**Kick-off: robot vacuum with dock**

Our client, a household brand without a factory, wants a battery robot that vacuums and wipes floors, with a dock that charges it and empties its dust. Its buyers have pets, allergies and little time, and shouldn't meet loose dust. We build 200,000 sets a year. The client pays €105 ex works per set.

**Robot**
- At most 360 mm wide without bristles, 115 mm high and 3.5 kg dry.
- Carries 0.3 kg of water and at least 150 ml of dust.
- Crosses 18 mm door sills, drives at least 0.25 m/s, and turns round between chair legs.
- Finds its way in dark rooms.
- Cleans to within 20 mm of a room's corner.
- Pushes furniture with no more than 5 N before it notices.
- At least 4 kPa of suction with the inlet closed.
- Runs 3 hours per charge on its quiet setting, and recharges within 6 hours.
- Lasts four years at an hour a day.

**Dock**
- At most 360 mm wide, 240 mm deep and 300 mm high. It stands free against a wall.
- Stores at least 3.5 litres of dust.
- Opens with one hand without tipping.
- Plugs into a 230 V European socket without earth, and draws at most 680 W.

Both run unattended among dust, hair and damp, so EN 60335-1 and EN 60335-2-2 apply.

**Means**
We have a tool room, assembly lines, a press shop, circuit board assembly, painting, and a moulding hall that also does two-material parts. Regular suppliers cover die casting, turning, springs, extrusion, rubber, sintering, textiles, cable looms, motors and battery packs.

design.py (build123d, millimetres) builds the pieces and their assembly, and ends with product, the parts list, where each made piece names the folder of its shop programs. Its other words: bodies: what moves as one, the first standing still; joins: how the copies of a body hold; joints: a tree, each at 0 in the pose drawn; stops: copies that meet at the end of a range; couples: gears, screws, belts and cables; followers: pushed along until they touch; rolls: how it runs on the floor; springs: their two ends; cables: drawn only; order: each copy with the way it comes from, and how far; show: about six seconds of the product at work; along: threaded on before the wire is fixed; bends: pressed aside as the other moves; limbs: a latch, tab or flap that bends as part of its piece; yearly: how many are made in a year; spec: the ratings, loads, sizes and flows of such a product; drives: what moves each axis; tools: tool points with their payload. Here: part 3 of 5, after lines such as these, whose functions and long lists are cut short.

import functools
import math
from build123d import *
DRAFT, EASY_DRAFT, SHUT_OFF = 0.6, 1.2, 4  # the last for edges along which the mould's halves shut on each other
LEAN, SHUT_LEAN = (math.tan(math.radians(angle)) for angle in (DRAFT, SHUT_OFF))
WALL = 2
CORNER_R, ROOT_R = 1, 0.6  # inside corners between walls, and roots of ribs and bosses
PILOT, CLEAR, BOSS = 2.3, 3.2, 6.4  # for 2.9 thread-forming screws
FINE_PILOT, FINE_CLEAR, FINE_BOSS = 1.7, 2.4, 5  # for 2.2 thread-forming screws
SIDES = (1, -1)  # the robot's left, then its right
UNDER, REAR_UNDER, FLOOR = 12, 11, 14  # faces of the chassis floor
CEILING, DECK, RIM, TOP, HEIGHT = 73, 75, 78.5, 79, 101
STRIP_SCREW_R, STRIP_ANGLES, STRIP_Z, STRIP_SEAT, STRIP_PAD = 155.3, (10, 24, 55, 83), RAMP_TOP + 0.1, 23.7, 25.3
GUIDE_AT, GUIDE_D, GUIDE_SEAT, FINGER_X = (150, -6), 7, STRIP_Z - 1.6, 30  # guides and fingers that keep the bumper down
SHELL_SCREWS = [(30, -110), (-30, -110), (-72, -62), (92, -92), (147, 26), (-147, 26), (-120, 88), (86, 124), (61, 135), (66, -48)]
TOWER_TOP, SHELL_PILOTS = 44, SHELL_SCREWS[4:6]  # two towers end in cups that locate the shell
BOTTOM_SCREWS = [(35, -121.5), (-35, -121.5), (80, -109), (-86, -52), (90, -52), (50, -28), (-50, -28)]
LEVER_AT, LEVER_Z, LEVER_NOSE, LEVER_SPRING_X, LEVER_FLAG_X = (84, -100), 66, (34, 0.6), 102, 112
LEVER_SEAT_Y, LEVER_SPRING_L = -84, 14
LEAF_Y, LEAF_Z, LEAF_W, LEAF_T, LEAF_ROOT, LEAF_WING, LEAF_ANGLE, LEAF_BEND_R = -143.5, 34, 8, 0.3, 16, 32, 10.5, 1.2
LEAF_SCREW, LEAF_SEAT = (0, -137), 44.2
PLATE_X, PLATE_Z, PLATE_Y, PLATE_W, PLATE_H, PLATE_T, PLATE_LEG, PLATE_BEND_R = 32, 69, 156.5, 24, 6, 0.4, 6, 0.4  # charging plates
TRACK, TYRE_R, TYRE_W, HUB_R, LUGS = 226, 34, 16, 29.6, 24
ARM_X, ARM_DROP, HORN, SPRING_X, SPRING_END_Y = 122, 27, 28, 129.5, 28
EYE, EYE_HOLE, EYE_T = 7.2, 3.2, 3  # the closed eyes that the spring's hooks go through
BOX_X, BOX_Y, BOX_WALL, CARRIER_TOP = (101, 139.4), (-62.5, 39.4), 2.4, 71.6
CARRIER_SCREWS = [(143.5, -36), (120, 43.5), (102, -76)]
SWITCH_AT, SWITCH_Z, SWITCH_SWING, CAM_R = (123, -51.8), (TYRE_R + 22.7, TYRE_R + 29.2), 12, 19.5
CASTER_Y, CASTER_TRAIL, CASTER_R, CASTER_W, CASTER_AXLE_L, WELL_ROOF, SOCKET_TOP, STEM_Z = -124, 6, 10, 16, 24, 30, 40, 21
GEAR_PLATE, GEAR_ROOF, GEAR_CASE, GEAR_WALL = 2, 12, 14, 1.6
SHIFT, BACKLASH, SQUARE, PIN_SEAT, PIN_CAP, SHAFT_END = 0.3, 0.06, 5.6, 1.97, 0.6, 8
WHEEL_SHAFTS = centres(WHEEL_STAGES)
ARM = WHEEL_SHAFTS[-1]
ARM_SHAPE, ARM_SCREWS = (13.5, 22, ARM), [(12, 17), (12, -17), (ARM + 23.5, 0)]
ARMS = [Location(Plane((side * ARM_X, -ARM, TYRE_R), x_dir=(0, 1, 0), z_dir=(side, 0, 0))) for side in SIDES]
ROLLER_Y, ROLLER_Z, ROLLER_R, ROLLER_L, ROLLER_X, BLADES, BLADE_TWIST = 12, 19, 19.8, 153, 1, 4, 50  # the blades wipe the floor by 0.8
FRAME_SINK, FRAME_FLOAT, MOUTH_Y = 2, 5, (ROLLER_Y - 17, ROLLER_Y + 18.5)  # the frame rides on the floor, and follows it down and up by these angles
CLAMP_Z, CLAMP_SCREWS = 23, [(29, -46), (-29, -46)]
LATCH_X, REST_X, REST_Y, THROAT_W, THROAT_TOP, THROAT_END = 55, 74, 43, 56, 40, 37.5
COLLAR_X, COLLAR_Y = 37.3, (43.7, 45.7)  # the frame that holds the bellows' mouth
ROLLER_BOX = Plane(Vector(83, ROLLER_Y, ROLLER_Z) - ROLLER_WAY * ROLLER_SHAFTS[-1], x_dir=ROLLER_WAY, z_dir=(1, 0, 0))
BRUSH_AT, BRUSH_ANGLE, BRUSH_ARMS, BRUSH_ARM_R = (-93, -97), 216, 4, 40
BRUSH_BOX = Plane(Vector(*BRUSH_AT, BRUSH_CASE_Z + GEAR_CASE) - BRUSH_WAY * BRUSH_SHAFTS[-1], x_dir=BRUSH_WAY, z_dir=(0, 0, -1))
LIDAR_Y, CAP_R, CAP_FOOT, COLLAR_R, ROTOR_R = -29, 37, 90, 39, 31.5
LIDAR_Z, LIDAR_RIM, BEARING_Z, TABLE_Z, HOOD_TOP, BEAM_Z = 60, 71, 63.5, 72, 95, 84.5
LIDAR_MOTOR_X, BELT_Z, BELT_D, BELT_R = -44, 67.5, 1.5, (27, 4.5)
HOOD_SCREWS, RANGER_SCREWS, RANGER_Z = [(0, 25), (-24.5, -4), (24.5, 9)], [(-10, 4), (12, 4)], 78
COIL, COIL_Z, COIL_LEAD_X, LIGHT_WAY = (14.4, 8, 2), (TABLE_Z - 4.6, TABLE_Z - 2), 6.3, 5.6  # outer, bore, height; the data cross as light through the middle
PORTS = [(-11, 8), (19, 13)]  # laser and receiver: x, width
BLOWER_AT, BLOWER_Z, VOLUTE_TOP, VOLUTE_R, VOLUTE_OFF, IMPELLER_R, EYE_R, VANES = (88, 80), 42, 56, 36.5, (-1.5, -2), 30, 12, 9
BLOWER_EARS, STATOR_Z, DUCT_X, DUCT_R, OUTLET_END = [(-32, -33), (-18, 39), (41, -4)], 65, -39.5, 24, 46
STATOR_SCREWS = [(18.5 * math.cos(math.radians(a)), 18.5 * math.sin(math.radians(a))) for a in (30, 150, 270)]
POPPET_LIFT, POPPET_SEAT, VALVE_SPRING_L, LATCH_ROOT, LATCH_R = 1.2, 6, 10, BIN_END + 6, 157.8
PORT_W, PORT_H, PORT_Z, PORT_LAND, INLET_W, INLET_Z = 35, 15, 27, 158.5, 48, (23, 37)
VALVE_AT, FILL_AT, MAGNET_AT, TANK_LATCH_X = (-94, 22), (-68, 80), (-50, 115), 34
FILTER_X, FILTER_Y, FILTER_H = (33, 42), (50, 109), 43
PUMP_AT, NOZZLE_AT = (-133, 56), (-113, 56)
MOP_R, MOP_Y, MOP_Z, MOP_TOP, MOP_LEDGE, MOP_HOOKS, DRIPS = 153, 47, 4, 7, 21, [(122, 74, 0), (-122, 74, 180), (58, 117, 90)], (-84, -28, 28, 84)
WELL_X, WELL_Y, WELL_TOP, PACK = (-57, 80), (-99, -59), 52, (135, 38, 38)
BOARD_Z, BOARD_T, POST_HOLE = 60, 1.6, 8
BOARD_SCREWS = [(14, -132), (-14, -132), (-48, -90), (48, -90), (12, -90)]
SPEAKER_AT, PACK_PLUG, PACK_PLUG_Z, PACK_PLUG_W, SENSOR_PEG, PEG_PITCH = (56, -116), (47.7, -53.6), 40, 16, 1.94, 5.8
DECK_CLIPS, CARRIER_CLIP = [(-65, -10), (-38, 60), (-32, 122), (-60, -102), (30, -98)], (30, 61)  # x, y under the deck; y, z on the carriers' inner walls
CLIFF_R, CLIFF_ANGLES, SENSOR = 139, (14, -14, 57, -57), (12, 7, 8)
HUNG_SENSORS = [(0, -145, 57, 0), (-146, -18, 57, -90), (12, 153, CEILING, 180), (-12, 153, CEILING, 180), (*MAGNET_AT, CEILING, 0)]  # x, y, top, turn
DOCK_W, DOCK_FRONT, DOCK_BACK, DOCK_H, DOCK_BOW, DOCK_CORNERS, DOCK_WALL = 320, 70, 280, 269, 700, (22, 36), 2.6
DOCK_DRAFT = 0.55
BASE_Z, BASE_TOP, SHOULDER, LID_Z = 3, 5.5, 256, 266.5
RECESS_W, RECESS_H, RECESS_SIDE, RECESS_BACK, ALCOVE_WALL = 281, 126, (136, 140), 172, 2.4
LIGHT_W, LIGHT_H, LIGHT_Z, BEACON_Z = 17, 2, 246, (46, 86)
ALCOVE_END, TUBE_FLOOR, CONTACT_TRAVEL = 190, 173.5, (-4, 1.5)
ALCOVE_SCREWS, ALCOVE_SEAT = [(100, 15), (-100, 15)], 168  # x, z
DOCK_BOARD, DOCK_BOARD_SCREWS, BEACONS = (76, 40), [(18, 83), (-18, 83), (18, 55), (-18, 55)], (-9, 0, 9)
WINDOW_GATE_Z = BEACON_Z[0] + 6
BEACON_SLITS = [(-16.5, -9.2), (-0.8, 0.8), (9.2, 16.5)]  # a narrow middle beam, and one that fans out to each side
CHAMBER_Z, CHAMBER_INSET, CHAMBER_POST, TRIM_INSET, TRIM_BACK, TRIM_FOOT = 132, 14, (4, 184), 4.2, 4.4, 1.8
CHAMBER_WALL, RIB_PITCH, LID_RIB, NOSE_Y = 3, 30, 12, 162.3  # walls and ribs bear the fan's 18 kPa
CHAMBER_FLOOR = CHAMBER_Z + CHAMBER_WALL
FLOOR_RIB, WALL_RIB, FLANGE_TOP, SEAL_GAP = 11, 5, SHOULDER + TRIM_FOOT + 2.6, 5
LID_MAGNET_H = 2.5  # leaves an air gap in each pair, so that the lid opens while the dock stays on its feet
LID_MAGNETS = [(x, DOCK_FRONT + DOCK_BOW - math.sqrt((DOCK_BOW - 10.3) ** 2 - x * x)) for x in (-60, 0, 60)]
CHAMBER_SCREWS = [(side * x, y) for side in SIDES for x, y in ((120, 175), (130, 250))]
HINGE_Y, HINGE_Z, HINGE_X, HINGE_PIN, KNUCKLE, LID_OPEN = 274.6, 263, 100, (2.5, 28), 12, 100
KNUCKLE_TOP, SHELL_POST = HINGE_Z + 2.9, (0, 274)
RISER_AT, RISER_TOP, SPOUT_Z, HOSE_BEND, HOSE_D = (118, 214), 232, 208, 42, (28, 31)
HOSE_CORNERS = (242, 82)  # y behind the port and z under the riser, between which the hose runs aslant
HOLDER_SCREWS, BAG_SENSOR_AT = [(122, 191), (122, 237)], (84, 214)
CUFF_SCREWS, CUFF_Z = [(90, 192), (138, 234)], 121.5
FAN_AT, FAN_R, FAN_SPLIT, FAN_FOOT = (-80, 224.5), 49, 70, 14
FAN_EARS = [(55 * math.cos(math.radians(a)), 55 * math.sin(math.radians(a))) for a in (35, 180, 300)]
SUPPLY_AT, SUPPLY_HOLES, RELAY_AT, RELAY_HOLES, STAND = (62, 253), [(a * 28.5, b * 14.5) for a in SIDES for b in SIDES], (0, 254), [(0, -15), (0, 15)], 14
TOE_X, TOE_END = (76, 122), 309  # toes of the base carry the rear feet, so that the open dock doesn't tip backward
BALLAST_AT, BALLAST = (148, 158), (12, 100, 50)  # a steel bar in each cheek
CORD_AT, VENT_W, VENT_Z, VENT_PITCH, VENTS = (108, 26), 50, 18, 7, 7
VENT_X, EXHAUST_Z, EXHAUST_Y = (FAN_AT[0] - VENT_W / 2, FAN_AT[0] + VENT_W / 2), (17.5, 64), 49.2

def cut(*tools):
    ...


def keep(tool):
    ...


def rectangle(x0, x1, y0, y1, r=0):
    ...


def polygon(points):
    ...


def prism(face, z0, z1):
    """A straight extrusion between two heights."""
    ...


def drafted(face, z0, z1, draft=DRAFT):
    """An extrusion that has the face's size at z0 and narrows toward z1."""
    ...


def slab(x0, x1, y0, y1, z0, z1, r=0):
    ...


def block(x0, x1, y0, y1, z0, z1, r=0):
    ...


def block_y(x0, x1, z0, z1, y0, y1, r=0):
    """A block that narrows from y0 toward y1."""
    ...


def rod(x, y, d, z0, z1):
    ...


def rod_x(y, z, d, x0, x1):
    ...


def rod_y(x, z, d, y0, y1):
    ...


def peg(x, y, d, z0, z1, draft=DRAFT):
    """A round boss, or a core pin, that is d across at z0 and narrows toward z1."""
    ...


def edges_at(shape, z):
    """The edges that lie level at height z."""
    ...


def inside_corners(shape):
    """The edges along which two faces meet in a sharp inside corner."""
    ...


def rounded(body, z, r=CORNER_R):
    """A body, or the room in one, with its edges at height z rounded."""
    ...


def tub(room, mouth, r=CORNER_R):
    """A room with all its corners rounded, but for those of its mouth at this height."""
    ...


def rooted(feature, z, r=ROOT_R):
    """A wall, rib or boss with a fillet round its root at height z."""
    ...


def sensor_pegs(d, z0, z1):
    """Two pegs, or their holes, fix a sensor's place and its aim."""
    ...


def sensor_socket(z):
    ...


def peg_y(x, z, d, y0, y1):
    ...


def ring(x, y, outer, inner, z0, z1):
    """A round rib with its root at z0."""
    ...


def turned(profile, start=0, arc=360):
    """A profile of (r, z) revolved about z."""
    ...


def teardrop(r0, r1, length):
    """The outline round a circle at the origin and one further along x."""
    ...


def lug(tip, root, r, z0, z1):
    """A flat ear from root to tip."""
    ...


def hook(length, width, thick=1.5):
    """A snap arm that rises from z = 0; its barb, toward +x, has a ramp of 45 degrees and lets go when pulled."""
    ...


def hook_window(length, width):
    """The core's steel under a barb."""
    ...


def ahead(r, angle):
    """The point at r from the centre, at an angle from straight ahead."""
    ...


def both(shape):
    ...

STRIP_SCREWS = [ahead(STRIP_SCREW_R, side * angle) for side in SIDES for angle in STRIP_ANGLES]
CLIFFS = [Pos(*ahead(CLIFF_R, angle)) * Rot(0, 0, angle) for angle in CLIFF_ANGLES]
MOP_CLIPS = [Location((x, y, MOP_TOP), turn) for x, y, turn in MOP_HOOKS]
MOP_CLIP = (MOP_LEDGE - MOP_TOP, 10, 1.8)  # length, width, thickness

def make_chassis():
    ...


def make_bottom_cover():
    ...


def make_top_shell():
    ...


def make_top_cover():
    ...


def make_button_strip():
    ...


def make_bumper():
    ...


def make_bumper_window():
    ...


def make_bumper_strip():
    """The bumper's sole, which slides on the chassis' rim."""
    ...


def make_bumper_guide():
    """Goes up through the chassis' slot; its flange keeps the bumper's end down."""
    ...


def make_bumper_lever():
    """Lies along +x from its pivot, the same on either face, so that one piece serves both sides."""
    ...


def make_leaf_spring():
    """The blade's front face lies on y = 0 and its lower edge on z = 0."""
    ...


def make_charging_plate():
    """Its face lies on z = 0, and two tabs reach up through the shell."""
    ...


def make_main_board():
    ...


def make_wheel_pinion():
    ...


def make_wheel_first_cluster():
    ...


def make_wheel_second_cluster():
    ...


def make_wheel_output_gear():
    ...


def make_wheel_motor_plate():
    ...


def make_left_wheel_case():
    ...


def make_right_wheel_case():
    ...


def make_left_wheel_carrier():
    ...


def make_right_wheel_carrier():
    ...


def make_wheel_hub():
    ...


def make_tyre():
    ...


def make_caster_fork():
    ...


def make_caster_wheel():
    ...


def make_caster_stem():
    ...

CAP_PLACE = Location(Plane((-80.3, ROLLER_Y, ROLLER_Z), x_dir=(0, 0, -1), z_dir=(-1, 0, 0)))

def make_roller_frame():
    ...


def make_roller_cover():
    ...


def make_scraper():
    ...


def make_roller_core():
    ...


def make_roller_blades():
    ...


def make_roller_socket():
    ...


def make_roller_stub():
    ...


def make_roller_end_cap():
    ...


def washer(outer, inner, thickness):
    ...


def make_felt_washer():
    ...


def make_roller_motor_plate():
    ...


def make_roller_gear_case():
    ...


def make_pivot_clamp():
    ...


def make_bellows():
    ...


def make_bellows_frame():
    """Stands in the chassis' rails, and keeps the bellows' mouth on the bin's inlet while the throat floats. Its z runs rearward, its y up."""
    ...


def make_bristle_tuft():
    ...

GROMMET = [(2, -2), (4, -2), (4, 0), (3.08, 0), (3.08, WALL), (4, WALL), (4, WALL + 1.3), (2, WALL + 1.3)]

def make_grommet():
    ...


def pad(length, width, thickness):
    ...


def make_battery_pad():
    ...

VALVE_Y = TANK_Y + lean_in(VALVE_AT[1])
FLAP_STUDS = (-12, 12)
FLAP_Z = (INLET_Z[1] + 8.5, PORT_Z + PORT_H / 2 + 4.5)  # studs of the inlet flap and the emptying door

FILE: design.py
def make_door_seal():
    """Stands round the emptying door; the tank's bulkhead squeezes it to 2.2."""
    with BuildPart() as seal:
        add(slab(-25, 25, 0, 32, 0, 3) - slab(-21, 21, -5, 27, 0, 3, 1))
    return seal.part

def flap(width, height):
    """A rubber leaf that hangs from two studs, whose heads are pulled through the wall, and springs shut by itself."""
    stud = turned([(0, 0), (1.5, 0), (1.5, -1.85), (1.95, -1.85), (1.95, -2.1), (1.2, -2.8), (0, -2.8)])
    with BuildPart() as leaf:
        add([slab(-width / 2, width / 2, -height, 2.6, 0, 1, 1)] + [Pos(x, 0) * stud for x in FLAP_STUDS])
    return leaf.part


def make_inlet_flap():
    return flap(INLET_W + 3, FLAP_Z[0] - INLET_Z[0] + 1.5)


def make_emptying_door():
    """A thick panel fills the port, so that the blower can't draw the leaf through."""
    middle = PORT_Z - FLAP_Z[1]
    with BuildPart() as door:
        add([flap(PORT_W + 5.4, PORT_H + 7), block(0.4 - PORT_W / 2, PORT_W / 2 - 0.4, middle - PORT_H / 2 + 0.4, middle + PORT_H / 2 - 0.4, 0, -1.8, 1)])
    return door.part


def half_moon(grow):
    with BuildSketch() as sketch:
        Circle(MOP_R + grow)
        add(rectangle(-170, 170, MOP_Y - grow, 170), mode=Mode.INTERSECT)
        fillet(sketch.vertices(), 5 + grow)
    return sketch.face()


def make_mop_plate():
    top, y = MOP_TOP, NOZZLE_AT[1]
    with BuildPart() as plate:
        add(prism(half_moon(0), MOP_Z, top))
        # a gutter that each pulse of the pump floods and four outlets drain, ribs that bear on the chassis, three clips round the plate's weight
        add(slab(NOZZLE_AT[0] - 4, DRIPS[-1] + 4, y - 3.6, y + 3.6, top, top + 3, 3) - slab(NOZZLE_AT[0] - 2.6, DRIPS[-1] + 2.6, y - 2.2, y + 2.2, top, top + 3, 1.6))
        add([block(x - 0.8, x + 0.8, 64, math.sqrt((MOP_R - 8) ** 2 - x * x), top, REAR_UNDER) for x in (-105, -70, -25, 25, 70, 105)] + [place * hook(*MOP_CLIP) for place in MOP_CLIPS])
        add(both(block(125, 126.6, MOP_Y + 4, 64, top, REAR_UNDER)))
        cut(*(rod(x, y, 2, MOP_Z, top) for x in DRIPS), *(place * hook_window(0, MOP_CLIP[1]) for place in MOP_CLIPS))
    return plate.part


# ---- Dock
def dock_outline(inset, short=0):
    """Bowed in front, with small corners there and larger ones behind."""
    half, r = DOCK_W / 2 - inset, DOCK_BOW - inset
    corner = DOCK_FRONT + DOCK_BOW - math.sqrt(r * r - half * half)
    with BuildSketch() as sketch:
        with BuildLine():
            bow = ThreePointArc((-half, corner), (0, DOCK_FRONT + inset), (half, corner))
            Polyline(bow @ 1, (half, DOCK_BACK - inset - short), (-half, DOCK_BACK - inset - short), bow @ 0)
        make_face()
        fillet(sketch.vertices().group_by(Axis.Y)[-1], DOCK_CORNERS[1] - inset)
        fillet(sketch.vertices().group_by(Axis.Y)[0], max(DOCK_CORNERS[0] - inset, 3))
    return sketch.face()


@functools.cache
def dock_body():
    return drafted(dock_outline(0), BASE_TOP, SHOULDER, DOCK_DRAFT)


@functools.cache
def dock_room():
    return rounded(drafted(dock_outline(DOCK_WALL), BASE_TOP, SHOULDER - DOCK_WALL, DOCK_DRAFT), SHOULDER - DOCK_WALL, DOCK_WALL / 2)


def recess(grow, z0, z1):
    """The room for the robot's rear: splayed cheeks and a hollow back."""
    x, y = RECESS_SIDE
    mouth = RECESS_W / 2 + 1 + grow
    with BuildSketch() as sketch:
        with BuildLine():
            back = ThreePointArc((x + grow, y + grow), (0, RECESS_BACK + grow), (-x - grow, y + grow))
            Polyline(back @ 1, (-mouth, DOCK_FRONT - 5), (mouth, DOCK_FRONT - 5), back @ 0)
        make_face()
    return prism(sketch.face(), z0, z1)


def doorway(front):
    """The shell's opening for the recess."""
    return block(-RECESS_W / 2 - 0.5, RECESS_W / 2 + 0.5, front, 100, BASE_TOP, RECESS_H)


def make_dock_shell():
    with BuildPart() as shell:
        add(dock_body())
        chamfer(shell.faces().sort_by(Axis.Z)[-1].edges(), 0.8)
        cut(dock_room())
        chamfer(shell.faces().sort_by(Axis.Z)[0].inner_wires()[0].edges(), ROOT_R)  # leads the base's lip in, and clears its root
        cut(prism(dock_outline(CHAMBER_INSET - 1.5), SHOULDER - 5, SHOULDER), doorway(DOCK_FRONT - 20),
            slab(-LIGHT_W / 2, LIGHT_W / 2, 60, 80, LIGHT_Z - LIGHT_H / 2, LIGHT_Z + LIGHT_H / 2))
        # knuckles, whose backs stop the open lid, ribs that lead its push into the rear wall, and the post that takes the sprue
        root, half = SHOULDER - 1.2, KNUCKLE / 2
        knuckle = polygon([(271.6, root), (277.55, root), (277.45, HINGE_Z + 1.2), (HINGE_Y + 1.2, KNUCKLE_TOP), (271.75, KNUCKLE_TOP)])
        rib = polygon([(268, root), (276.3, root), (276.3, root - 45)])
        add([Plane.YZ * prism(knuckle, x - KNUCKLE, x + KNUCKLE) & block(x - half, x + half, 265, 285, root, LID_Z) for x in (-HINGE_X, HINGE_X)])
        add(peg(*SHELL_POST, 4.6, SHOULDER, KNUCKLE_TOP))
        add([Plane.YZ * prism(rib, x - 2, x + 2) & block(x - 0.9, x + 0.9, 260, 285, root, root - 46) for side in SIDES for x in (side * HINGE_X - 5, side * HINGE_X, side * HINGE_X + 5)])
        cut(*hinge_holes(HINGE_X - half - 1, HINGE_X + half + 1, HINGE_PIN[0] + 0.1))
        # exhaust slots and the cord's hole
        cut(rod_y(*CORD_AT, 12, 270, 290), *(Plane.XZ * slab(*VENT_X, VENT_Z + k * VENT_PITCH, VENT_Z + k * VENT_PITCH + 3.4, -290, -270, 1.6) for k in range(VENTS)))
    return shell.part


@functools.cache
def alcove_body():
    return recess(ALCOVE_WALL, 0, 140) & block_y(-160, 160, BASE_TOP - 0.2, RECESS_H + ALCOVE_WALL + 0.2, DOCK_FRONT - 5, 200)


FEED_POST = (0, 104)  # x, z of the post that takes the sprue


def make_alcove():
    with BuildPart() as alcove:
        add(alcove_body())
        keep(drafted(dock_outline(DOCK_WALL + 0.1), BASE_TOP, 140, DOCK_DRAFT))
        # behind the wall: hose spigot, contact tubes, bosses
        root = RECESS_BACK - 3
        add([peg_y(0, PORT_Z, HOSE_D[0] + 1, root, ALCOVE_END), peg_y(*FEED_POST, 4.4, root, ALCOVE_END)] + [peg_y(side * PLATE_X, PLATE_Z, 12.4, root, ALCOVE_END) for side in SIDES]
            + [peg_y(x, z, BOSS, root, ALCOVE_END) for x, z in DOCK_BOARD_SCREWS] + [peg_y(x, z, BOSS, 150, ALCOVE_SEAT) for x, z in ALCOVE_SCREWS])
        fillet(inside_corners(alcove), ROOT_R)
        add(both(block_y(3.7, 5.3, PLATE_Z - 5, PLATE_Z + 5, root, ALCOVE_END - 0.2)))  # fins between the beacons
        cut(tub(recess(0, 0, 140) & block_y(-160, 160, -10, RECESS_H + 0.2, DOCK_FRONT - 10, 200), 0, ALCOVE_WALL / 2))
        # the nose that carries the port's seal
        add(block_y(-23.2, 23.2, PORT_Z - 13.5, PORT_Z + 13.5, RECESS_BACK + 1, NOSE_Y, 7))
        cut(block_y(-18, 18, PORT_Z - 8.5, PORT_Z + 8.5, NOSE_Y, RECESS_BACK - 1, 4))
        cut(peg_y(0, PORT_Z, 24.4, ALCOVE_END, RECESS_BACK - 1), *(peg_y(side * PLATE_X, PLATE_Z, 8.6, ALCOVE_END, TUBE_FLOOR) for side in SIDES), *(slab(*slit, 165, 180, PLATE_Z - 3, PLATE_Z + 3) for slit in BEACON_SLITS),
            *(rod_y(x, z, PILOT, ALCOVE_END - 14, ALCOVE_END) for x, z in DOCK_BOARD_SCREWS), *(rod_y(x, z, PILOT, ALCOVE_SEAT - 9, ALCOVE_SEAT) for x, z in ALCOVE_SCREWS))
        cut(*(rod_y(side * PLATE_X, PLATE_Z, 5.2, 165, 180) for side in SIDES))
        cut(rod_y(0, WINDOW_GATE_Z, 5, RECESS_BACK - 1, RECESS_BACK + 0.6))  # clears the vestige of the window's gate
    return alcove.part


def beacon_shell(grow, z0, z1):
    x, y = RECESS_SIDE
    r = (x * x + (RECESS_BACK - y) ** 2) / (2 * (RECESS_BACK - y))
    return rod(0, RECESS_BACK - r, 2 * (r + grow), z0, z1)


def make_beacon_window():
    with BuildPart() as window:
        add(beacon_shell(0, *BEACON_Z) & slab(1 - RECESS_SIDE[0], RECESS_SIDE[0] - 1, 100, 200, *BEACON_Z))
        cut(beacon_shell(-1.8, *BEACON_Z), *(rod_y(side * PLATE_X, PLATE_Z, 6, 160, 180) for side in SIDES))
    return window.part


def make_port_seal():
    with BuildPart() as seal:
        add(slab(-23, 23, -12.8, 12.8, 0, 5, 7) - slab(-18, 18, -8, 8, 0, 5, 4))  # the docked robot's tank squeezes it to 3.7
    return seal.part


def make_dock_base():
    x, y = FAN_AT
    stands = [(SUPPLY_AT[0] + a, SUPPLY_AT[1] + b) for a, b in SUPPLY_HOLES] + [(RELAY_AT[0] + a, RELAY_AT[1] + b) for a, b in RELAY_HOLES]
    with BuildPart() as base:
        add([prism(dock_outline(0.2), BASE_Z, BASE_TOP), prism(dock_outline(DOCK_WALL + 0.2) - dock_outline(DOCK_WALL + 1.8), BASE_TOP, BASE_TOP + 3)] + both(slab(*TOE_X, 270, TOE_END, BASE_Z, BASE_TOP, 6)))
        fillet(inside_corners(base), ROOT_R)
        cut(recess(0, 0, 20), recess(ALCOVE_WALL + 0.2, BASE_TOP, 20))
        # hollow posts for the chamber, the fan housing and the hose's cuff, stands for supply and relay, brackets for the alcove
        add([peg(a, b, 13.6, BASE_TOP, CHAMBER_Z - 10) for a, b in CHAMBER_SCREWS] + [peg(a, b, BOSS, CHAMBER_Z - 10, CHAMBER_Z) for a, b in CHAMBER_SCREWS])
        add([peg(x + a, y + b, 10.4, BASE_TOP, FAN_SPLIT - 11) for a, b in FAN_EARS] + [peg(x + a, y + b, BOSS, FAN_SPLIT - 11, FAN_SPLIT - WALL) for a, b in FAN_EARS] + [peg(a, b, BOSS, BASE_TOP, STAND) for a, b in stands])
        add([peg(a, b, 11, BASE_TOP, CUFF_Z - 10) for a, b in CUFF_SCREWS] + [peg(a, b, BOSS, CUFF_Z - 10, CUFF_Z) for a, b in CUFF_SCREWS])
        fillet(inside_corners(base).filter_by(GeomType.CIRCLE).filter_by(lambda edge: edge.is_closed), ROOT_R)
        cut(*(peg(a, b, 7.6, BASE_Z, CUFF_Z - 12) for a, b in CUFF_SCREWS), *(rod(a, b, PILOT, CUFF_Z - 10, CUFF_Z) for a, b in CUFF_SCREWS))
        add([block(a - 7, a + 7, ALCOVE_SEAT - 0.05, ALCOVE_SEAT + 2.6, BASE_TOP, z + 5) - block(a - 1.7, a + 1.7, 160, 180, z + 5, z - 1.7) for a, z in ALCOVE_SCREWS])
        cut(*(peg(a, b, 9.4, BASE_Z, CHAMBER_Z - 12) for a, b in CHAMBER_SCREWS), *(peg(x + a, y + b, 6.6, BASE_Z, FAN_SPLIT - 13) for a, b in FAN_EARS))
        cut(*(rod(a, b, PILOT, CHAMBER_Z - 10, CHAMBER_Z) for a, b in CHAMBER_SCREWS), *(rod(x + a, y + b, PILOT, FAN_SPLIT - 11, FAN_SPLIT) for a, b in FAN_EARS), *(rod(a, b, PILOT, BASE_TOP - 0.5, STAND) for a, b in stands))
    return base.part


def hinge_holes(x0, x1, d):
    return both(rod_x(HINGE_Y, HINGE_Z, d, x0, x1))


def make_trim_band():
    top = LID_Z - 0.3
    with BuildPart() as trim:
        add(drafted(dock_outline(TRIM_INSET, TRIM_BACK), SHOULDER, top))
        cut(rounded(drafted(dock_outline(TRIM_INSET + WALL, TRIM_BACK), top, SHOULDER + TRIM_FOOT), SHOULDER + TRIM_FOOT, ROOT_R))
        cut(prism(dock_outline(CHAMBER_INSET - 1), SHOULDER, SHOULDER + TRIM_FOOT))
    return trim.part


def magnet_seats(z0, z1):
    return [block(x + way * 3.1, x + way * 4.4, y - 2, y + 2, z0, z1) for x, y in LID_MAGNETS for way in SIDES]


def make_dock_lid():
    with BuildPart() as lid:
        add(prism(dock_outline(2.2), LID_Z, DOCK_H))
        chamfer(lid.faces().sort_by(Axis.Z)[-1].edges(), 0.7)
        # the lip stands on the chamber's flange, so that the suction's 880 N stay within lid and chamber; it has gaps for the magnets
        add(drafted(dock_outline(7.3, TRIM_BACK), LID_Z, FLANGE_TOP) - drafted(dock_outline(8.8, TRIM_BACK), FLANGE_TOP, LID_Z))
        cut(*(block(x - 6, x + 6, y - 6, y + 6, FLANGE_TOP, LID_Z) for x, y in LID_MAGNETS))
        add(magnet_seats(LID_Z, LID_Z - 1.6))
        # the ribs carry the suction, and their ends prop the chamber's walls
        within = prism(dock_outline(CHAMBER_INSET + CHAMBER_WALL + 0.7), LID_Z - LID_RIB, LID_Z)
        ribs = [block(x - 0.8, x + 0.8, 60, 290, LID_Z, LID_Z - LID_RIB) for x in range(-120, 121, RIB_PITCH)] + [block(-160, 160, y - 0.8, y + 0.8, LID_Z, LID_Z - LID_RIB) for y in (135, 180, 245)]
        add([rib & within for rib in ribs])
        # a lug on either side of each knuckle
        hinge_lug = Plane.YZ * prism(polygon([(HINGE_Y - 2.9, LID_Z), (HINGE_Y - 2.8, HINGE_Z - 1.2), (HINGE_Y - 1.2, HINGE_Z - 2.8), (HINGE_Y + 1.2, HINGE_Z - 2.8), (HINGE_Y + 2.8, HINGE_Z - 1.2), (HINGE_Y + 2.9, LID_Z)]), HINGE_X - 20, HINGE_X + 20)
        for way in SIDES:
            add(both(hinge_lug & block(HINGE_X + way * (KNUCKLE / 2 + 0.2), HINGE_X + way * HINGE_PIN[1] / 2, 265, 285, LID_Z, SHOULDER)))
        cut(*hinge_holes(HINGE_X - 15, HINGE_X + 15, HINGE_PIN[0] - 0.03))
    return lid.part


def make_lid_gasket():
    with BuildPart() as gasket:
        add(prism(dock_outline(CHAMBER_INSET + 0.1) - dock_outline(CHAMBER_INSET + 3.5), 0, 3))  # soft foam, 5 kPa at a quarter's squeeze; the chamber's bead presses 0.8 into it
    return gasket.part


def make_bag_chamber():
    flange, rim, ribs_top, inner, (x, y) = SHOULDER + TRIM_FOOT, LID_Z - 3.6, CHAMBER_FLOOR + FLOOR_RIB, CHAMBER_INSET + CHAMBER_WALL, FAN_AT
    with BuildPart() as chamber:
        add(drafted(dock_outline(CHAMBER_INSET), flange, CHAMBER_Z))
        fillet(edges_at(chamber, CHAMBER_Z), 1.5 * CHAMBER_WALL)
        add([prism(dock_outline(TRIM_INSET + WALL + ROOT_R + 0.2, TRIM_BACK), flange, FLANGE_TOP), drafted(dock_outline(CHAMBER_INSET), FLANGE_TOP, rim)])
        fillet(inside_corners(chamber), ROOT_R)
        cut(rounded(drafted(dock_outline(inner), rim, CHAMBER_FLOOR), CHAMBER_FLOOR, CHAMBER_WALL / 2))
        # ribs run across the floor and up the long walls; they stiffen both and keep the bag off them
        low, high = CHAMBER_FLOOR - 0.5, LID_Z - LID_RIB - 1
        within = prism(dock_outline(inner - 0.5), low, high) - drafted(dock_outline(inner + WALL_RIB - 1), LID_Z, ribs_top)
        add([block(a - 1.7, a + 1.7, 60, 290, low, high) & within for a in range(-105, 76, RIB_PITCH)])
        fillet(inside_corners(chamber), CHAMBER_WALL / 4)
        add(prism(dock_outline(CHAMBER_INSET + 1.3) - dock_outline(CHAMBER_INSET + 2.3), rim, LID_Z - 2.2))  # a narrow bead, which the magnets can press into the gasket
        add(magnet_seats(FLANGE_TOP, FLANGE_TOP + 1.6))
        # the post that takes the sprue, bosses of the bag holder, the outlet filter's ring
        add([peg(*CHAMBER_POST, 4.4, CHAMBER_Z, CHAMBER_Z - 7), rooted(peg(x, y, 69, CHAMBER_FLOOR, ribs_top), CHAMBER_FLOOR)] + [peg(a, b, BOSS, CHAMBER_Z, CHAMBER_Z - 7) for a, b in HOLDER_SCREWS])
        cut(rounded(peg(x, y, 64.2, ribs_top, CHAMBER_FLOOR), CHAMBER_FLOOR, ROOT_R))
        cut(rod(*RISER_AT, 24.4, CHAMBER_Z, CHAMBER_FLOOR), *(rod(a, b, CLEAR, CHAMBER_Z, CHAMBER_FLOOR) for a, b in CHAMBER_SCREWS), *(rod(a, b, PILOT, CHAMBER_Z - 6, CHAMBER_FLOOR) for a, b in HOLDER_SCREWS),
            Pos(*BAG_SENSOR_AT) * slab(-3, 3, -5.5, 5.5, CHAMBER_Z, CHAMBER_FLOOR, 2),
            *(slab(x - math.sqrt(21 ** 2 - (abs(b) + 2) ** 2), x + math.sqrt(21 ** 2 - (abs(b) + 2) ** 2), y + b - 2, y + b + 2, CHAMBER_Z, CHAMBER_FLOOR) for b in (-15, -9, -3, 3, 9, 15)))
    return chamber.part


def make_sensor_window():
    return pad(12, 18, 0.5)  # clear film over the bag sensor's opening


def make_hose_cuff():
    """Holds the hose's upper end and the bag sensor on the base, so that the chamber only has to be set down on them."""
    top, r, neck = CUFF_Z + WALL, HOSE_D[0] / 2, CHAMBER_Z - SEAL_GAP
    with BuildPart() as cuff:
        add([lug(tip, RISER_AT, 7.5, CUFF_Z, top) for tip in CUFF_SCREWS] + [lug(BAG_SENSOR_AT, RISER_AT, 10, CUFF_Z, top), rod(*RISER_AT, 38, CUFF_Z, top)])
        add(Pos(*RISER_AT) * turned([(0, CUFF_Z - 12), (r - 0.7, CUFF_Z - 12), (r + 0.3, CUFF_Z - 10), (r + 0.45, CUFF_Z), (r + 1.2, top), (r + 1.15, neck), (0, neck)]))
        fillet(inside_corners(cuff).filter_by(GeomType.CIRCLE), ROOT_R)
        add(Pos(*BAG_SENSOR_AT) * Rot(0, 0, 90) * sensor_socket(top))
        cut(peg(*RISER_AT, 24.6, neck, CUFF_Z - 12, 0.8), Pos(*BAG_SENSOR_AT) * slab(-2.6, 2.6, -4.4, 4.4, CUFF_Z, top, 0.5), *(rod(x, y, CLEAR, CUFF_Z, top) for x, y in CUFF_SCREWS))
    return cuff.part


def make_riser_seal():
    return washer(36, 24, 7)  # the cuff squeezes it to 5


def holder_room():
    return rounded(block(-14, 14, -14, 14, CHAMBER_FLOOR, RISER_TOP - WALL, 4), RISER_TOP - WALL)


def make_bag_holder():
    """The riser inside the chamber, about its own axis; the bag's collar slides down its rails."""
    foot = CHAMBER_FLOOR + WALL
    with BuildPart() as holder:
        add([block(-16, 16, -16, 16, CHAMBER_FLOOR, RISER_TOP, 6), block(-17.4, -14.2, -27, 27, CHAMBER_FLOOR, RISER_TOP), block(-17, -9, -15.9, 15.9, CHAMBER_FLOOR, RISER_TOP)])
        for way in SIDES:
            add([block(-23.4, -14.2, way * 24, way * 27.4, CHAMBER_FLOOR, RISER_TOP), block(-23.4, -20, way * 19, way * 27.4, CHAMBER_FLOOR, RISER_TOP)])
        add(slab(-25, 17, -29, 29, CHAMBER_FLOOR, foot, 2))
        fillet(inside_corners(holder), ROOT_R)
        cut(holder_room(), Plane.YZ * peg(0, SPOUT_Z, 26, -18, -10), *(rod(a - RISER_AT[0], b - RISER_AT[1], CLEAR, CHAMBER_FLOOR, foot) for a, b in HOLDER_SCREWS))
    return holder.part


def fan_flange(z0, z1):
    return [lug((x, y), (x * 0.92, y * 0.92), 4.4, z0, z1) - rod(x, y, CLEAR, z0, z1) for x, y in FAN_EARS]


def fan_room():
    return peg(0, 0, 2 * (FAN_R - WALL), FAN_SPLIT, FAN_FOOT + WALL)


def exhaust_way():
    return block_y(-VENT_W / 2, VENT_W / 2, *EXHAUST_Z, EXHAUST_Y + 1, 30)


def make_fan_cup():
    """Closed but for a spout that leads the exhaust straight to the vents, so that none of it reaches supply and relay."""
    floor = FAN_FOOT + WALL
    spout = block(-VENT_W / 2 - 3, VENT_W / 2 + 3, 30, 60, FAN_SPLIT - WALL, FAN_FOOT) & slab(-FAN_R, FAN_R, 0, EXHAUST_Y, 0, FAN_SPLIT)
    with BuildPart() as cup:
        add([peg(0, 0, 2 * FAN_R, FAN_SPLIT, FAN_FOOT), *fan_flange(FAN_SPLIT - WALL, FAN_SPLIT), spout])
        cut(fan_room(), exhaust_way())
        add(ring(0, 0, 36, 32, floor, floor + 9))
        cut(*(rod(32, side * 2, 2.2, FAN_FOOT, floor) for side in SIDES))  # the motor's leads fill these
    return cup.part


def make_exhaust_filter():
    return pad(VENT_W + 1, EXHAUST_Z[1] - EXHAUST_Z[0] + 1, 8)  # half of it is pushed into the spout, and the shell squeezes the rest against its vents


def make_fan_cap():
    roof = 122
    with BuildPart() as cap:
        add([peg(0, 0, 2 * FAN_R, FAN_SPLIT, roof + WALL), peg(0, 0, 49, roof, CHAMBER_Z - SEAL_GAP), *fan_flange(FAN_SPLIT, FAN_SPLIT + 2 * WALL)])
        cut(peg(0, 0, 2 * (FAN_R - WALL), FAN_SPLIT, roof), peg(0, 0, 44, roof, CHAMBER_Z - SEAL_GAP))
    return cap.part


def make_fan_foot():
    with BuildPart() as foot:
        add(turned([(5, 16), (16, 16), (16, 27), (12, 27), (12, 19), (5, 19)]))
    return foot.part


def make_fan_ring():
    with BuildPart() as seal:
        add(turned([(36, 118), (44, 118), (44, 110), (46.5, 110), (46.5, 121.4), (42.5, 121.4), (41.4, 122.6), (40.6, 122.6), (39.5, 121.4), (36, 121.4)]))  # the cap squeezes its bead by 0.6
    return seal.part


def make_fan_seal():
    return washer(58, 42, 7)  # the fan cap squeezes it to 5, so that it follows the floor under suction


def make_spout_seal():
    return washer(36, 26, 3)  # the bag's collar squeezes it to 2.1


def make_outlet_filter():
    return disc(66, 6)


def disc(d, thickness):
    with BuildPart() as part:
        with BuildSketch():
            Circle(d / 2)
        extrude(amount=thickness)
    return part.part


def make_light_guide():
    """z runs forward from the back of the shell's wall."""
    with BuildPart() as guide:
        add([slab(0.1 - LIGHT_W / 2, LIGHT_W / 2 - 0.1, 0.05 - LIGHT_H / 2, LIGHT_H / 2 - 0.05, 0, DOCK_WALL + 0.2), slab(-11, 11, -4, 4, -WALL, 0, 1)])
    return guide.part


CONTACT = [(0, 0), (1.6, 0), (2.5, 0.8), (2.5, 21), (4, 21), (4, 22.5), (2.5, 22.5), (2.5, 32), (0, 32)]  # from its nose


def make_dock_contact():
    with BuildPart() as contact:
        add(turned(CONTACT))
    return contact.part


DOCK_BOARD_PLACE = Location(Plane((0, ALCOVE_END, PLATE_Z), x_dir=(-1, 0, 0), z_dir=(0, 1, 0)))


def make_dock_board():
    with BuildPart() as board:
        add(slab(-DOCK_BOARD[0] / 2, DOCK_BOARD[0] / 2, -DOCK_BOARD[1] / 2, DOCK_BOARD[1] / 2, 0, BOARD_T))
        cut(*(rod(x, z - PLATE_Z, CLEAR, 0, BOARD_T) for x, z in DOCK_BOARD_SCREWS))
    return board.part


def coil(outer, wire, length):
    return washer(outer, outer - 2 * wire, length)


WHEEL_SPRING = (6, 0.8, SPRING_END_Y + ARM - EYE / 2 - 0.5)  # outer, wire, fitted length between the eyes; the hooks reach on into their holes
LEVER_SPRING = (5, 0.3, LEVER_SPRING_L)
CONTACT_SPRING = (6.6, 0.4, ALCOVE_END - PLATE_Y - CONTACT[5][1])
VALVE_SPRING = (4.2, 0.3, VALVE_SPRING_L)


def make_wheel_spring():
    return coil(*WHEEL_SPRING)


def make_lever_spring():
    return coil(*LEVER_SPRING)


def make_contact_spring():
    return coil(*CONTACT_SPRING)


def make_valve_spring():
    return coil(*VALVE_SPRING)


# ---- Bought parts
def solid(adds, cuts=()):
    with BuildPart() as part:
        add(list(adds))
        if cuts:
            cut(*cuts)
    return part.part


def screw(d, length, head, high, point):
    """A pan head with a cross recess."""
    body = turned([(0, -length), (d / 2 - point * 0.49, -length), (d / 2, point - length), (d / 2, 0), (head / 2, 0), (head / 2, high * 0.55), (head / 3, high), (0, high)])
    return solid([body], [slab(-a, a, -b, b, high * 0.5, high) for a, b in ((head / 4, d / 9), (d / 9, head / 4))])


def make_screw():
    return screw(2.9, 9.5, 5.5, 2.4, 2.3)


def make_long_screw():
    return screw(2.9, 13, 5.5, 2.4, 2.3)


def make_short_screw():
    return screw(2.9, 6.5, 5.5, 2.4, 2.3)


def make_fine_screw():
    return screw(2.2, 6.5, 4.2, 1.8, 1.8)


def make_motor_screw():
    return screw(2, 4, 4, 1.6, 0.3)


def make_roller_motor_screw():
    return screw(2.5, 5, 5, 2.1, 0.3)


def dowel(d, length):
    return solid([turned([(0, 0), (0.4 * d, 0), (d / 2, d / 10), (d / 2, length - d / 10), (0.4 * d, length), (0, length)])])


def make_gear_pin():
    return dowel(2, GEAR_CASE)


def make_hinge_pin():
    return dowel(*HINGE_PIN)


def make_caster_axle():
    return dowel(3, CASTER_AXLE_L)


def make_lever_washer():
    return washer(7, 3.2, 0.5)


def make_brush_washer():
    return washer(6, 2.7, 0.5)


def make_push_nut():
    return washer(9, 3.96, 0.8)


def make_grommet_sleeve():
    return washer(4, 3.1, GROMMET[-1][1] - GROMMET[0][1])


def make_bush():
    return washer(12, 8, 8)


def make_short_bush():
    return washer(16, 12, 6)


def make_bearing_inner():
    return washer(23.8, 20, 7)


def make_bearing_outer():
    return washer(32, 24, 7)


def make_magnet():
    return disc(6, 3)


def make_lid_magnet():
    return disc(6, LID_MAGNET_H)


def make_foot():
    return solid([turned([(0, 0), (5, 0), (4.2, -3), (0, -3)])])


def make_ballast_bar():
    w, d, h = BALLAST
    return solid([slab(-w / 2, w / 2, -d / 2, d / 2, 0, h)])


def can(d, length, boss, spread, thread, shaft, tail=()):
    """A brushed motor: its face lies on z = 0, its threads on y."""
    return solid([rounded(rod(0, 0, d, 2 - length, 0), 0, 0.8), rod(0, 0, d - 1, -length, 2 - length), rod(0, 0, boss, 0, 1.2), *(slab(side * d / 3 - 0.2, side * d / 3 + 0.2, -1.2, 1.2, -length - 2.5, -length) for side in SIDES), *tail],
                 [rod(0, 0, shaft + 0.04, -length - 4 if tail else -4, 2), *(rod(0, side * spread, thread, -4, 0) for side in SIDES)])


def motor_shaft(d, z0):
    return turned([(0, z0), (d / 2, z0), (d / 2, SHAFT_END - 0.3), (d / 2 - 0.3, SHAFT_END), (0, SHAFT_END)])


def make_wheel_motor():
    return can(24.4, 30.8, 6, 8.5, 2, 2, [rod(0, 0, 23, -33.8, -32.6), slab(-10.5, -7.5, -5, 5, -37, -33.8)])  # with its encoder board and plug


def make_wheel_motor_shaft():
    return solid([motor_shaft(2, -37), rod(0, 0, 13, -37, -34.3)])  # with the encoder's magnet


def make_roller_motor():
    return can(27.7, 37.8, 10, 8, 2.5, 2.3)


def make_roller_motor_shaft():
    return solid([motor_shaft(2.3, -3.9)])


def make_flat_motor():
    return can(24.4, 12.3, 6, 8.5, 2, 2)


def make_flat_motor_shaft():
    return solid([motor_shaft(2, -3.9)])


def make_blower_stator():
    return solid([rod(0, 0, 43, STATOR_Z, STATOR_Z + 1.6), rod(0, 0, 21, 56.5, STATOR_Z), rod(0, 0, 9, STATOR_Z, STATOR_Z + 3.5), slab(-17, -12, -6, 2, STATOR_Z, STATOR_Z + 5)],
                 [rod(0, 0, 3.04, 50, STATOR_Z + 2), *(rod(x, y, FINE_CLEAR, STATOR_Z, STATOR_Z + 2) for x, y in STATOR_SCREWS)])


def make_blower_rotor():
    return solid([turned([(0, 48.5), (1.5, 48.5), (1.5, 54.4), (13, 54.4), (13, 64.4), (10.9, 64.4), (10.9, 56.3), (1.5, 56.3), (1.5, STATOR_Z + 1.8), (0, STATOR_Z + 1.8)])])


def make_fan_motor():
    return solid([turned([(0, 19), (12, 19), (12, 27), (31, 27), (31, 88), (44, 88), (44, 118), (16, 118), (16, 117), (43, 117), (43, 98), (4.05, 98), (4.05, 24), (0, 24)])],
                 [rod(*ahead(37, a), 9, 88, 98) for a in range(0, 360, 45)])


def make_fan_rotor():
    return solid([turned([(0, 24.2), (4, 24.2), (4, 98.3), (8, 98.3), (8, 102), (40, 102), (40, 103), (6, 103), (4, 108), (0, 108)]), turned([(16, 116), (17, 116), (40, 110), (40, 109), (16, 115)])]
                 + [Rot(0, 0, a) * (Plane.XZ * prism(polygon([(17, 102.5), (39.5, 102.5), (39.5, 109.6), (17, 115.3)]), -0.4, 0.4)) for a in range(0, 360, 45)])


def make_belt():
    r0, r1 = BELT_R
    with BuildPart() as belt:
        path = teardrop(r0, r1, -LIDAR_MOTOR_X).outer_wire()
        with BuildSketch(Plane(path @ 0, z_dir=path % 0)):
            Circle(BELT_D / 2)
        sweep(path=path)
    return belt.part


def make_ranger():
    barrels = [Plane.XZ * slab(x - w / 2, x + w / 2, BEAM_Z - 3.8, BEAM_Z + 3.8, 0, 30, 3.2) & rod(0, 0, 57, 70, 95) for x, w in PORTS]
    holes = [rod(x, y, FINE_CLEAR, RANGER_Z, 91) + rod(x, y, 4.8, RANGER_Z + WALL, 91) for x, y in RANGER_SCREWS]
    return solid([slab(-18, 21, -12, 10, RANGER_Z, 91, 2), *barrels, rod(0, 0, 3, TABLE_Z + 1, RANGER_Z)], holes)  # its data LED shines down the axis


def make_power_coil():
    return washer(*COIL)


def make_sensor():
    """Its lenses look toward -y; two pegs go into its top."""
    w, d, h = SENSOR
    return solid([slab(-w / 2, w / 2, -d / 2, d / 2, -h, 0)], sensor_pegs(2, -3.5, 0) + [rod_y(x, -h / 2, 3.4, -d / 2, 0.6 - d / 2) for x in (-2.5, 2.5)])


def make_cliff_sensor():
    w, d, h = SENSOR
    return solid([slab(-w / 2, w / 2, -d / 2, d / 2, 0, h)], [rod(x, 0, 3.4, 0, 0.6) for x in (-2.4, 2.4)])


def make_light_barrier():
    return solid([slab(-4.5, 4.5, -2.5, 2.5, -8.5, 0)], [slab(-2, 2, -3, 3, -9, -3.2), *sensor_pegs(2, -2.4, 0)])


def make_switch_case():
    return solid([slab(-2.9, 2.9, -6.4, 6.4, 0.7, 7.2)] + [slab(-0.6, 0.6, y - 0.25, y + 0.25, 7.2, 10.7) for y in (-5.08, 0, 5.08)])


def make_switch_lever():
    """Pressed in; its hinge is at y = 5."""
    return solid([slab(-1.5, 1.5, -5.4, 5, 0.35, 0.65), slab(-1.5, 1.5, -5.4, -3, -1.2, 0.4), rod_x(-4.2, -1.2, 2.6, -1.5, 1.5)])


def make_tooth_sensor():
    return solid([slab(-1.3, 1.3, -2.75, 2.75, -4.8, 0)], [slab(-2, 2, -1.5, 1.5, -5, -1.5)])


def make_cable_clip():
    return solid([slab(-9, 9, -3, 3, -7.6, 0)], [slab(-8, 8, -4, 4, -6.6, -1.2), slab(7, 8, -4, 4, -8, -6)])


def make_battery_plug():
    """The mated pair; the upper half has ears that snap over a wall of 2, which lies on z = 0."""
    half = PACK_PLUG_W / 2
    ears = Plane.XZ * prism(polygon([(-half - 0.6, 2.05), (half + 0.6, 2.05), (half, 4.5), (-half, 4.5)]), -2, 2)
    return solid([slab(-half, half, -3.4, 3.4, -16, 8), slab(-half - 1.5, half + 1.5, -3.4, 3.4, -1.2, 0), ears])


def make_battery():
    return solid([Plane.YZ * slab(-PACK[1] / 2, PACK[1] / 2, 0, PACK[2], -PACK[0] / 2, PACK[0] / 2, 9)])


def make_speaker():
    return solid([turned([(0, 1.5), (12.5, 0.4), (12.5, 0), (14, 0), (14, 2.5), (8, 3), (8, 5), (0, 5)])])


def make_pump():
    return solid([rod(0, 0, 16, 0, 20), slab(-8, 8, -8, 8, 20, 34, 4)] + [rod(2, y, 3, 34, 39) for y in (0, -5.5)], [rod(2, y, 1.6, 33, 39) for y in (0, -5.5)])


def make_pump_cradle():
    with BuildPart() as cradle:
        add(turned([(4, 0), (9.7, 0), (9.8, 15), (7.8, 15), (7.8, 2), (4, 2)]))
    return cradle.part


def make_water_elbow():
    return solid([rod_y(0, 0, 4, -8, 5), rod(0, -6, 3.6, -7.5, 10), rod_y(0, 0, 7, -3.8, -2.6)], [rod_y(0, 0, 1.8, -6.9, 5), rod(0, -6, 1.6, 0, 10)])


def make_filter():
    length = FILTER_Y[1] - FILTER_Y[0]
    pleats = [slab(x - 0.3, x + 0.3, -20, 20, 0, 9) for x in range(-26, 27, 4)]
    half = FILTER_H / 2
    return solid([slab(-length / 2, length / 2, -half, half, 0, 9) - slab(2 - length / 2, length / 2 - 2, 2 - half, half - 2, 0, 9), slab(-length / 2, length / 2, -half, half, 4.3, 4.7), *pleats])

def make_mop_cloth():
    """Its elastic hem reaches over the plate's edge."""
    top = MOP_TOP
    return solid([prism(half_moon(1.2), 0, top + 1)], [prism(half_moon(0), MOP_Z, top), prism(half_moon(-3), top, top + 1)])


def make_hose():
    (x, y), (back, knee) = RISER_AT, HOSE_CORNERS
    with BuildPart() as hose:
        with BuildLine() as path:
            FilletPolyline((0, ALCOVE_END - 12, PORT_Z), (0, back, PORT_Z), (x, y, knee), (x, y, CUFF_Z - 1), radius=HOSE_BEND)
        with BuildSketch(Plane(path.line @ 0, z_dir=path.line % 0)):
            Circle(HOSE_D[1] / 2)
            Circle(HOSE_D[0] / 2, mode=Mode.SUBTRACT)
        sweep()
    return hose.part


def make_dust_bag():
    """4.2 litres, with a card collar that leans on the holder's rails, and whose pull tab the lid holds down."""
    (x, y), low, high = RISER_AT, CHAMBER_FLOOR + FLOOR_RIB + 0.2, LID_Z - LID_RIB - 0.2
    sack = lambda t: prism(dock_outline(CHAMBER_INSET + CHAMBER_WALL + WALL_RIB + 0.4 + t) & rectangle(-170, x - 25 - t, 0, 300), low + t, high - t)
    foot, tab = CHAMBER_FLOOR + WALL, LID_Z - 0.1
    rail = lambda z: x - 20 - LEAN * (z - CHAMBER_FLOOR)
    collar = Plane.XZ * prism(polygon([(rail(foot), foot), (rail(foot) + 2, foot), (rail(tab) + 2, tab), (rail(tab), tab)]), -y - 23.6, 23.6 - y)
    return solid([sack(0), collar, rod_x(y, SPOUT_Z, 30, x - 26, x - 20)], [sack(0.6), rod_x(y, SPOUT_Z, 26, x - 27, x)])


def make_supply():
    return solid([slab(-32, 32, -18, 18, 0, 1.6), slab(-8, 10, -10, 10, 1.6, 20), rod(-17, 4, 12, 1.6, 21), rod(17, 4, 8, 1.6, 15), slab(24, 31, -6, 6, 1.6, 10), slab(-31, -25, -5, 5, 1.6, 9)], [rod(x, y, CLEAR, 0, 2) for x, y in SUPPLY_HOLES])


def make_relay():
    return solid([slab(-11, 11, -19, 19, 0, 2), slab(-11, 11, -11, 11, 2, 22)], [rod(x, y, CLEAR, 0, 2) for x, y in RELAY_HOLES])


def make_lamp():
    return solid([slab(-9, 9, -3.5, 3.5, -1.6, 0)])


def make_cord_grip():
    return solid([turned([(3.1, -9), (5, -9), (6.4, -3), (6, -2.7), (6, 0), (7.5, 0), (7, 6.4), (3.1, 6.4)])])


def make_mains_plug():
    return solid([rod_x(0, 18, 36, -4, 0), Plane.YZ * slab(-17, 17, 10, 26, -18, 18, 7), rod_x(0, 18, 11, 18, 34)] + [rod_x(side * 9.5, 18, 4.8, -37, -18) for side in SIDES])


# ---- Places
def facing(at, z_dir, x_dir=None):
    """A place whose z points along z_dir; on a wall, its y points up."""
    return Location(Plane(at, x_dir=x_dir or Vector(0, 0, 1).cross(Vector(z_dir)), z_dir=z_dir))


UP, DOWN, LEFT, RIGHT, REAR, FRONT = (0, 0, 1), (0, 0, -1), (1, 0, 0), (-1, 0, 0), (0, 1, 0), (0, -1, 0)
FLIP = Rot(180, 0, 0)
LIDAR, BLOWER, FAN, CASTER = Pos(0, LIDAR_Y), Pos(*BLOWER_AT), Pos(*FAN_AT), Pos(0, CASTER_Y)
LIDAR_MOTOR = LIDAR * Pos(LIDAR_MOTOR_X, 0, LIDAR_Z)
ROLLER_DRIVE, BRUSH_DRIVE = Location(ROLLER_BOX), Location(BRUSH_BOX)
ROLLER = facing((ROLLER_X, ROLLER_Y, ROLLER_Z), LEFT, DOWN)
CASTER_AXLE = facing((0, CASTER_Y - CASTER_TRAIL, CASTER_R), LEFT)
BRUSH = Pos(*BRUSH_AT) * Rot(0, 0, BRUSH_ANGLE)
LEVERS = [Pos(side * LEVER_AT[0], LEVER_AT[1], LEVER_Z + 1.5) * Rot(0, 90 - 90 * side, 0) for side in SIDES]
SWITCHES = [Pos(side * SWITCH_AT[0], SWITCH_AT[1], TYRE_R + ARM_SHAPE[1]) for side in SIDES]
WALL_CLIPS = [Pos(side * (BOX_X[0] + LEAN * (CARRIER_CLIP[1] - TYRE_R)), *CARRIER_CLIP) * Rot(0, side * (90 + DRAFT), 0) for side in SIDES]
PACK_AT = (sum(WELL_X) / 2, sum(WELL_Y) / 2)
VALVE = facing((VALVE_AT[0], VALVE_Y, VALVE_AT[1]), REAR)

if __name__ == "__main__":
    screw_, fine, pin, motor_screw, bush = make_screw(), make_fine_screw(), make_gear_pin(), make_motor_screw(), make_bush()
    flat_motor, flat_shaft, sensor, tuft, battery_pad, grommet = make_flat_motor(), make_flat_motor_shaft(), make_sensor(), make_bristle_tuft(), make_battery_pad(), make_grommet()
    each = lambda places, piece: [place * piece for place in places]
    on_arms = lambda piece, *spots: [arm * spot * piece for arm in ARMS for spot in spots or [Location()]]
    assembly = Compound(children=[
        Location() * make_chassis(),  # Chassis-1
        Location() * make_bottom_cover(),  # Bottom cover-1
        *[Pos(x, y, UNDER + 0.2) * FLIP * fine for x, y in BOTTOM_SCREWS],  # Bottom screw
        Location() * make_top_shell(),  # Top shell-1
        *[Pos(x, y, TOWER_TOP - WALL) * FLIP * screw_ for x, y in SHELL_SCREWS],  # Shell screw
        Location() * make_top_cover(),  # Top cover-1
        Location() * make_button_strip(),  # Button strip-1
        *each([facing((side * PLATE_X, PLATE_Y, PLATE_Z), FRONT) for side in SIDES], make_charging_plate()),  # Charging plate
        Location() * make_bumper(),  # Bumper-1
        Location() * make_bumper_window(),  # Bumper window-1
        Location() * make_bumper_strip(),  # Bumper strip-1
        *[Pos(x, y, STRIP_SEAT) * FLIP * fine for x, y in STRIP_SCREWS],  # Strip screw
        *each([Pos(side * GUIDE_AT[0], GUIDE_AT[1]) for side in SIDES], make_bumper_guide()),  # Bumper guide
        *[Pos(side * GUIDE_AT[0], GUIDE_AT[1], GUIDE_SEAT) * FLIP * fine for side in SIDES],  # Guide screw
        Pos(0, LEAF_Y, LEAF_Z) * make_leaf_spring(),  # Leaf spring-1
        Pos(*LEAF_SCREW, LEAF_SEAT + LEAF_T) * fine,  # Leaf screw-1
        *each(LEVERS, make_bumper_lever()),  # Bumper lever
        *each([Pos(side * LEVER_AT[0], LEVER_AT[1], LEVER_Z - 0.7) for side in SIDES], make_lever_washer()),  # Lever washer
        *each([Pos(side * LEVER_AT[0], LEVER_AT[1], LEVER_Z - 0.7) * FLIP for side in SIDES], make_short_screw()),  # Lever screw
        *each([facing((side * LEVER_SPRING_X, LEVER_SEAT_Y, LEVER_Z + 1.5), FRONT) for side in SIDES], make_lever_spring()),  # Lever spring
        *each([Pos(side * LEVER_FLAG_X, -89, CEILING) for side in SIDES], make_light_barrier()),  # Light barrier
        *each([place * Pos(0, 0, FLOOR) for place in CLIFFS], make_cliff_sensor()),  # Cliff sensor
        *[Pos(x, y, z) * Rot(0, 0, turn) * sensor for x, y, z, turn in HUNG_SENSORS[:4]],  # Infrared sensor
        Pos(*HUNG_SENSORS[4][:3]) * sensor,  # Tank sensor-1
        Pos(0, 0, BOARD_Z) * make_main_board(),  # Main board-1
        *[Pos(x, y, BOARD_Z + BOARD_T) * fine for x, y in BOARD_SCREWS],  # Board screw
        Pos(*PACK_AT, UNDER + 1) * make_battery(),  # Battery-1
        *[Pos(PACK_AT[0] + side * 40, PACK_AT[1], z) * battery_pad for z in (UNDER - 0.5, WELL_TOP - 1) for side in SIDES],  # Battery pad
        Pos(*PACK_PLUG, PACK_PLUG_Z) * make_battery_plug(),  # Battery plug-1
        *each([Pos(x, y, CEILING) for x, y in DECK_CLIPS] + WALL_CLIPS, make_cable_clip()),  # Cable clip
        Pos(*SPEAKER_AT, FLOOR) * make_speaker(),  # Speaker-1
        *on_arms(make_wheel_motor_plate()),  # Wheel motor plate
        ARMS[0] * make_left_wheel_case(),  # Left wheel case-1
        ARMS[1] * make_right_wheel_case(),  # Right wheel case-1
        *on_arms(fine, *(Pos(x, y) * FLIP for x, y in ARM_SCREWS)),  # Wheel case screw
        *on_arms(make_wheel_motor()),  # Wheel motor
        *on_arms(make_wheel_motor_shaft()),  # Wheel motor shaft
        *on_arms(motor_screw, *(Pos(0, side * 8.5, GEAR_PLATE) for side in SIDES)),  # Wheel motor screw
        *on_arms(make_wheel_pinion()),  # Wheel pinion
        *on_arms(pin, *(Pos(x, 0) for x in WHEEL_SHAFTS[:2])),  # Wheel gear pin
        *on_arms(make_wheel_first_cluster(), Pos(WHEEL_SHAFTS[0], 0)),  # Wheel first cluster
        *on_arms(make_wheel_second_cluster(), Pos(WHEEL_SHAFTS[1], 0)),  # Wheel second cluster
        *on_arms(make_wheel_output_gear(), Pos(ARM, 0)),  # Wheel output gear
        *on_arms(bush, Pos(ARM, 0, -6)),  # Wheel bush
        *on_arms(make_wheel_hub(), Pos(ARM, 0, TRACK / 2 - ARM_X)),  # Wheel hub
        *on_arms(make_tyre(), Pos(ARM, 0, TRACK / 2 - ARM_X)),  # Tyre
        *on_arms(screw_, Pos(ARM, 0, TRACK / 2 - ARM_X - 6) * FLIP),  # Hub screw
        Location() * make_left_wheel_carrier(),  # Left wheel carrier-1
        Location() * make_right_wheel_carrier(),  # Right wheel carrier-1
        *[Pos(side * x, y, TYRE_R + BOX_WALL) * screw_ for side in SIDES for x, y in CARRIER_SCREWS],  # Carrier screw
        *each([facing((side * SPRING_X, SPRING_END_Y, TYRE_R + HORN), FRONT) for side in SIDES], make_wheel_spring()),  # Wheel spring
        *each(SWITCHES, make_switch_case()),  # Drop switch
        *each(SWITCHES, make_switch_lever()),  # Drop switch lever
        CASTER * make_caster_fork(),  # Caster fork-1
        CASTER * Pos(0, 0, STEM_Z) * make_caster_stem(),  # Caster stem-1
        CASTER * Pos(0, 0, SOCKET_TOP + 0.3) * make_push_nut(),  # Caster push nut-1
        CASTER_AXLE * make_caster_wheel(),  # Caster wheel-1
        CASTER_AXLE * Pos(0, 0, -CASTER_AXLE_L / 2) * make_caster_axle(),  # Caster axle-1
        Location() * make_roller_frame(),  # Roller frame-1
        Location() * make_roller_cover(),  # Roller cover-1
        facing((0, MOUTH_Y[1], 0), FRONT) * make_scraper(),  # Scraper-1
        Location() * make_pivot_clamp(),  # Pivot clamp-1
        *[Pos(x, y, CLAMP_Z + WALL) * screw_ for x, y in CLAMP_SCREWS],  # Clamp screw
        facing((0, THROAT_END, (ROLLER_Z + THROAT_TOP) / 2), REAR) * make_bellows(),  # Bellows-1
        facing((0, COLLAR_Y[0], (ROLLER_Z + THROAT_TOP) / 2), REAR) * make_bellows_frame(),  # Bellows frame-1
        ROLLER * make_roller_core(),  # Roller core-1
        ROLLER * make_roller_blades(),  # Roller blades-1
        ROLLER * Pos(0, 0, ROLLER_L / 2) * make_roller_socket(),  # Roller socket-1
        ROLLER * FLIP * Pos(0, 0, ROLLER_L / 2) * make_roller_stub(),  # Roller stub-1
        ROLLER * FLIP * Pos(0, 0, ROLLER_L / 2 + 1.65) * make_felt_washer(),  # Felt washer-1
        CAP_PLACE * make_roller_end_cap(),  # Roller end cap-1
        ROLLER_DRIVE * make_roller_motor_plate(),  # Roller motor plate-1
        ROLLER_DRIVE * make_roller_gear_case(),  # Roller gear case-1
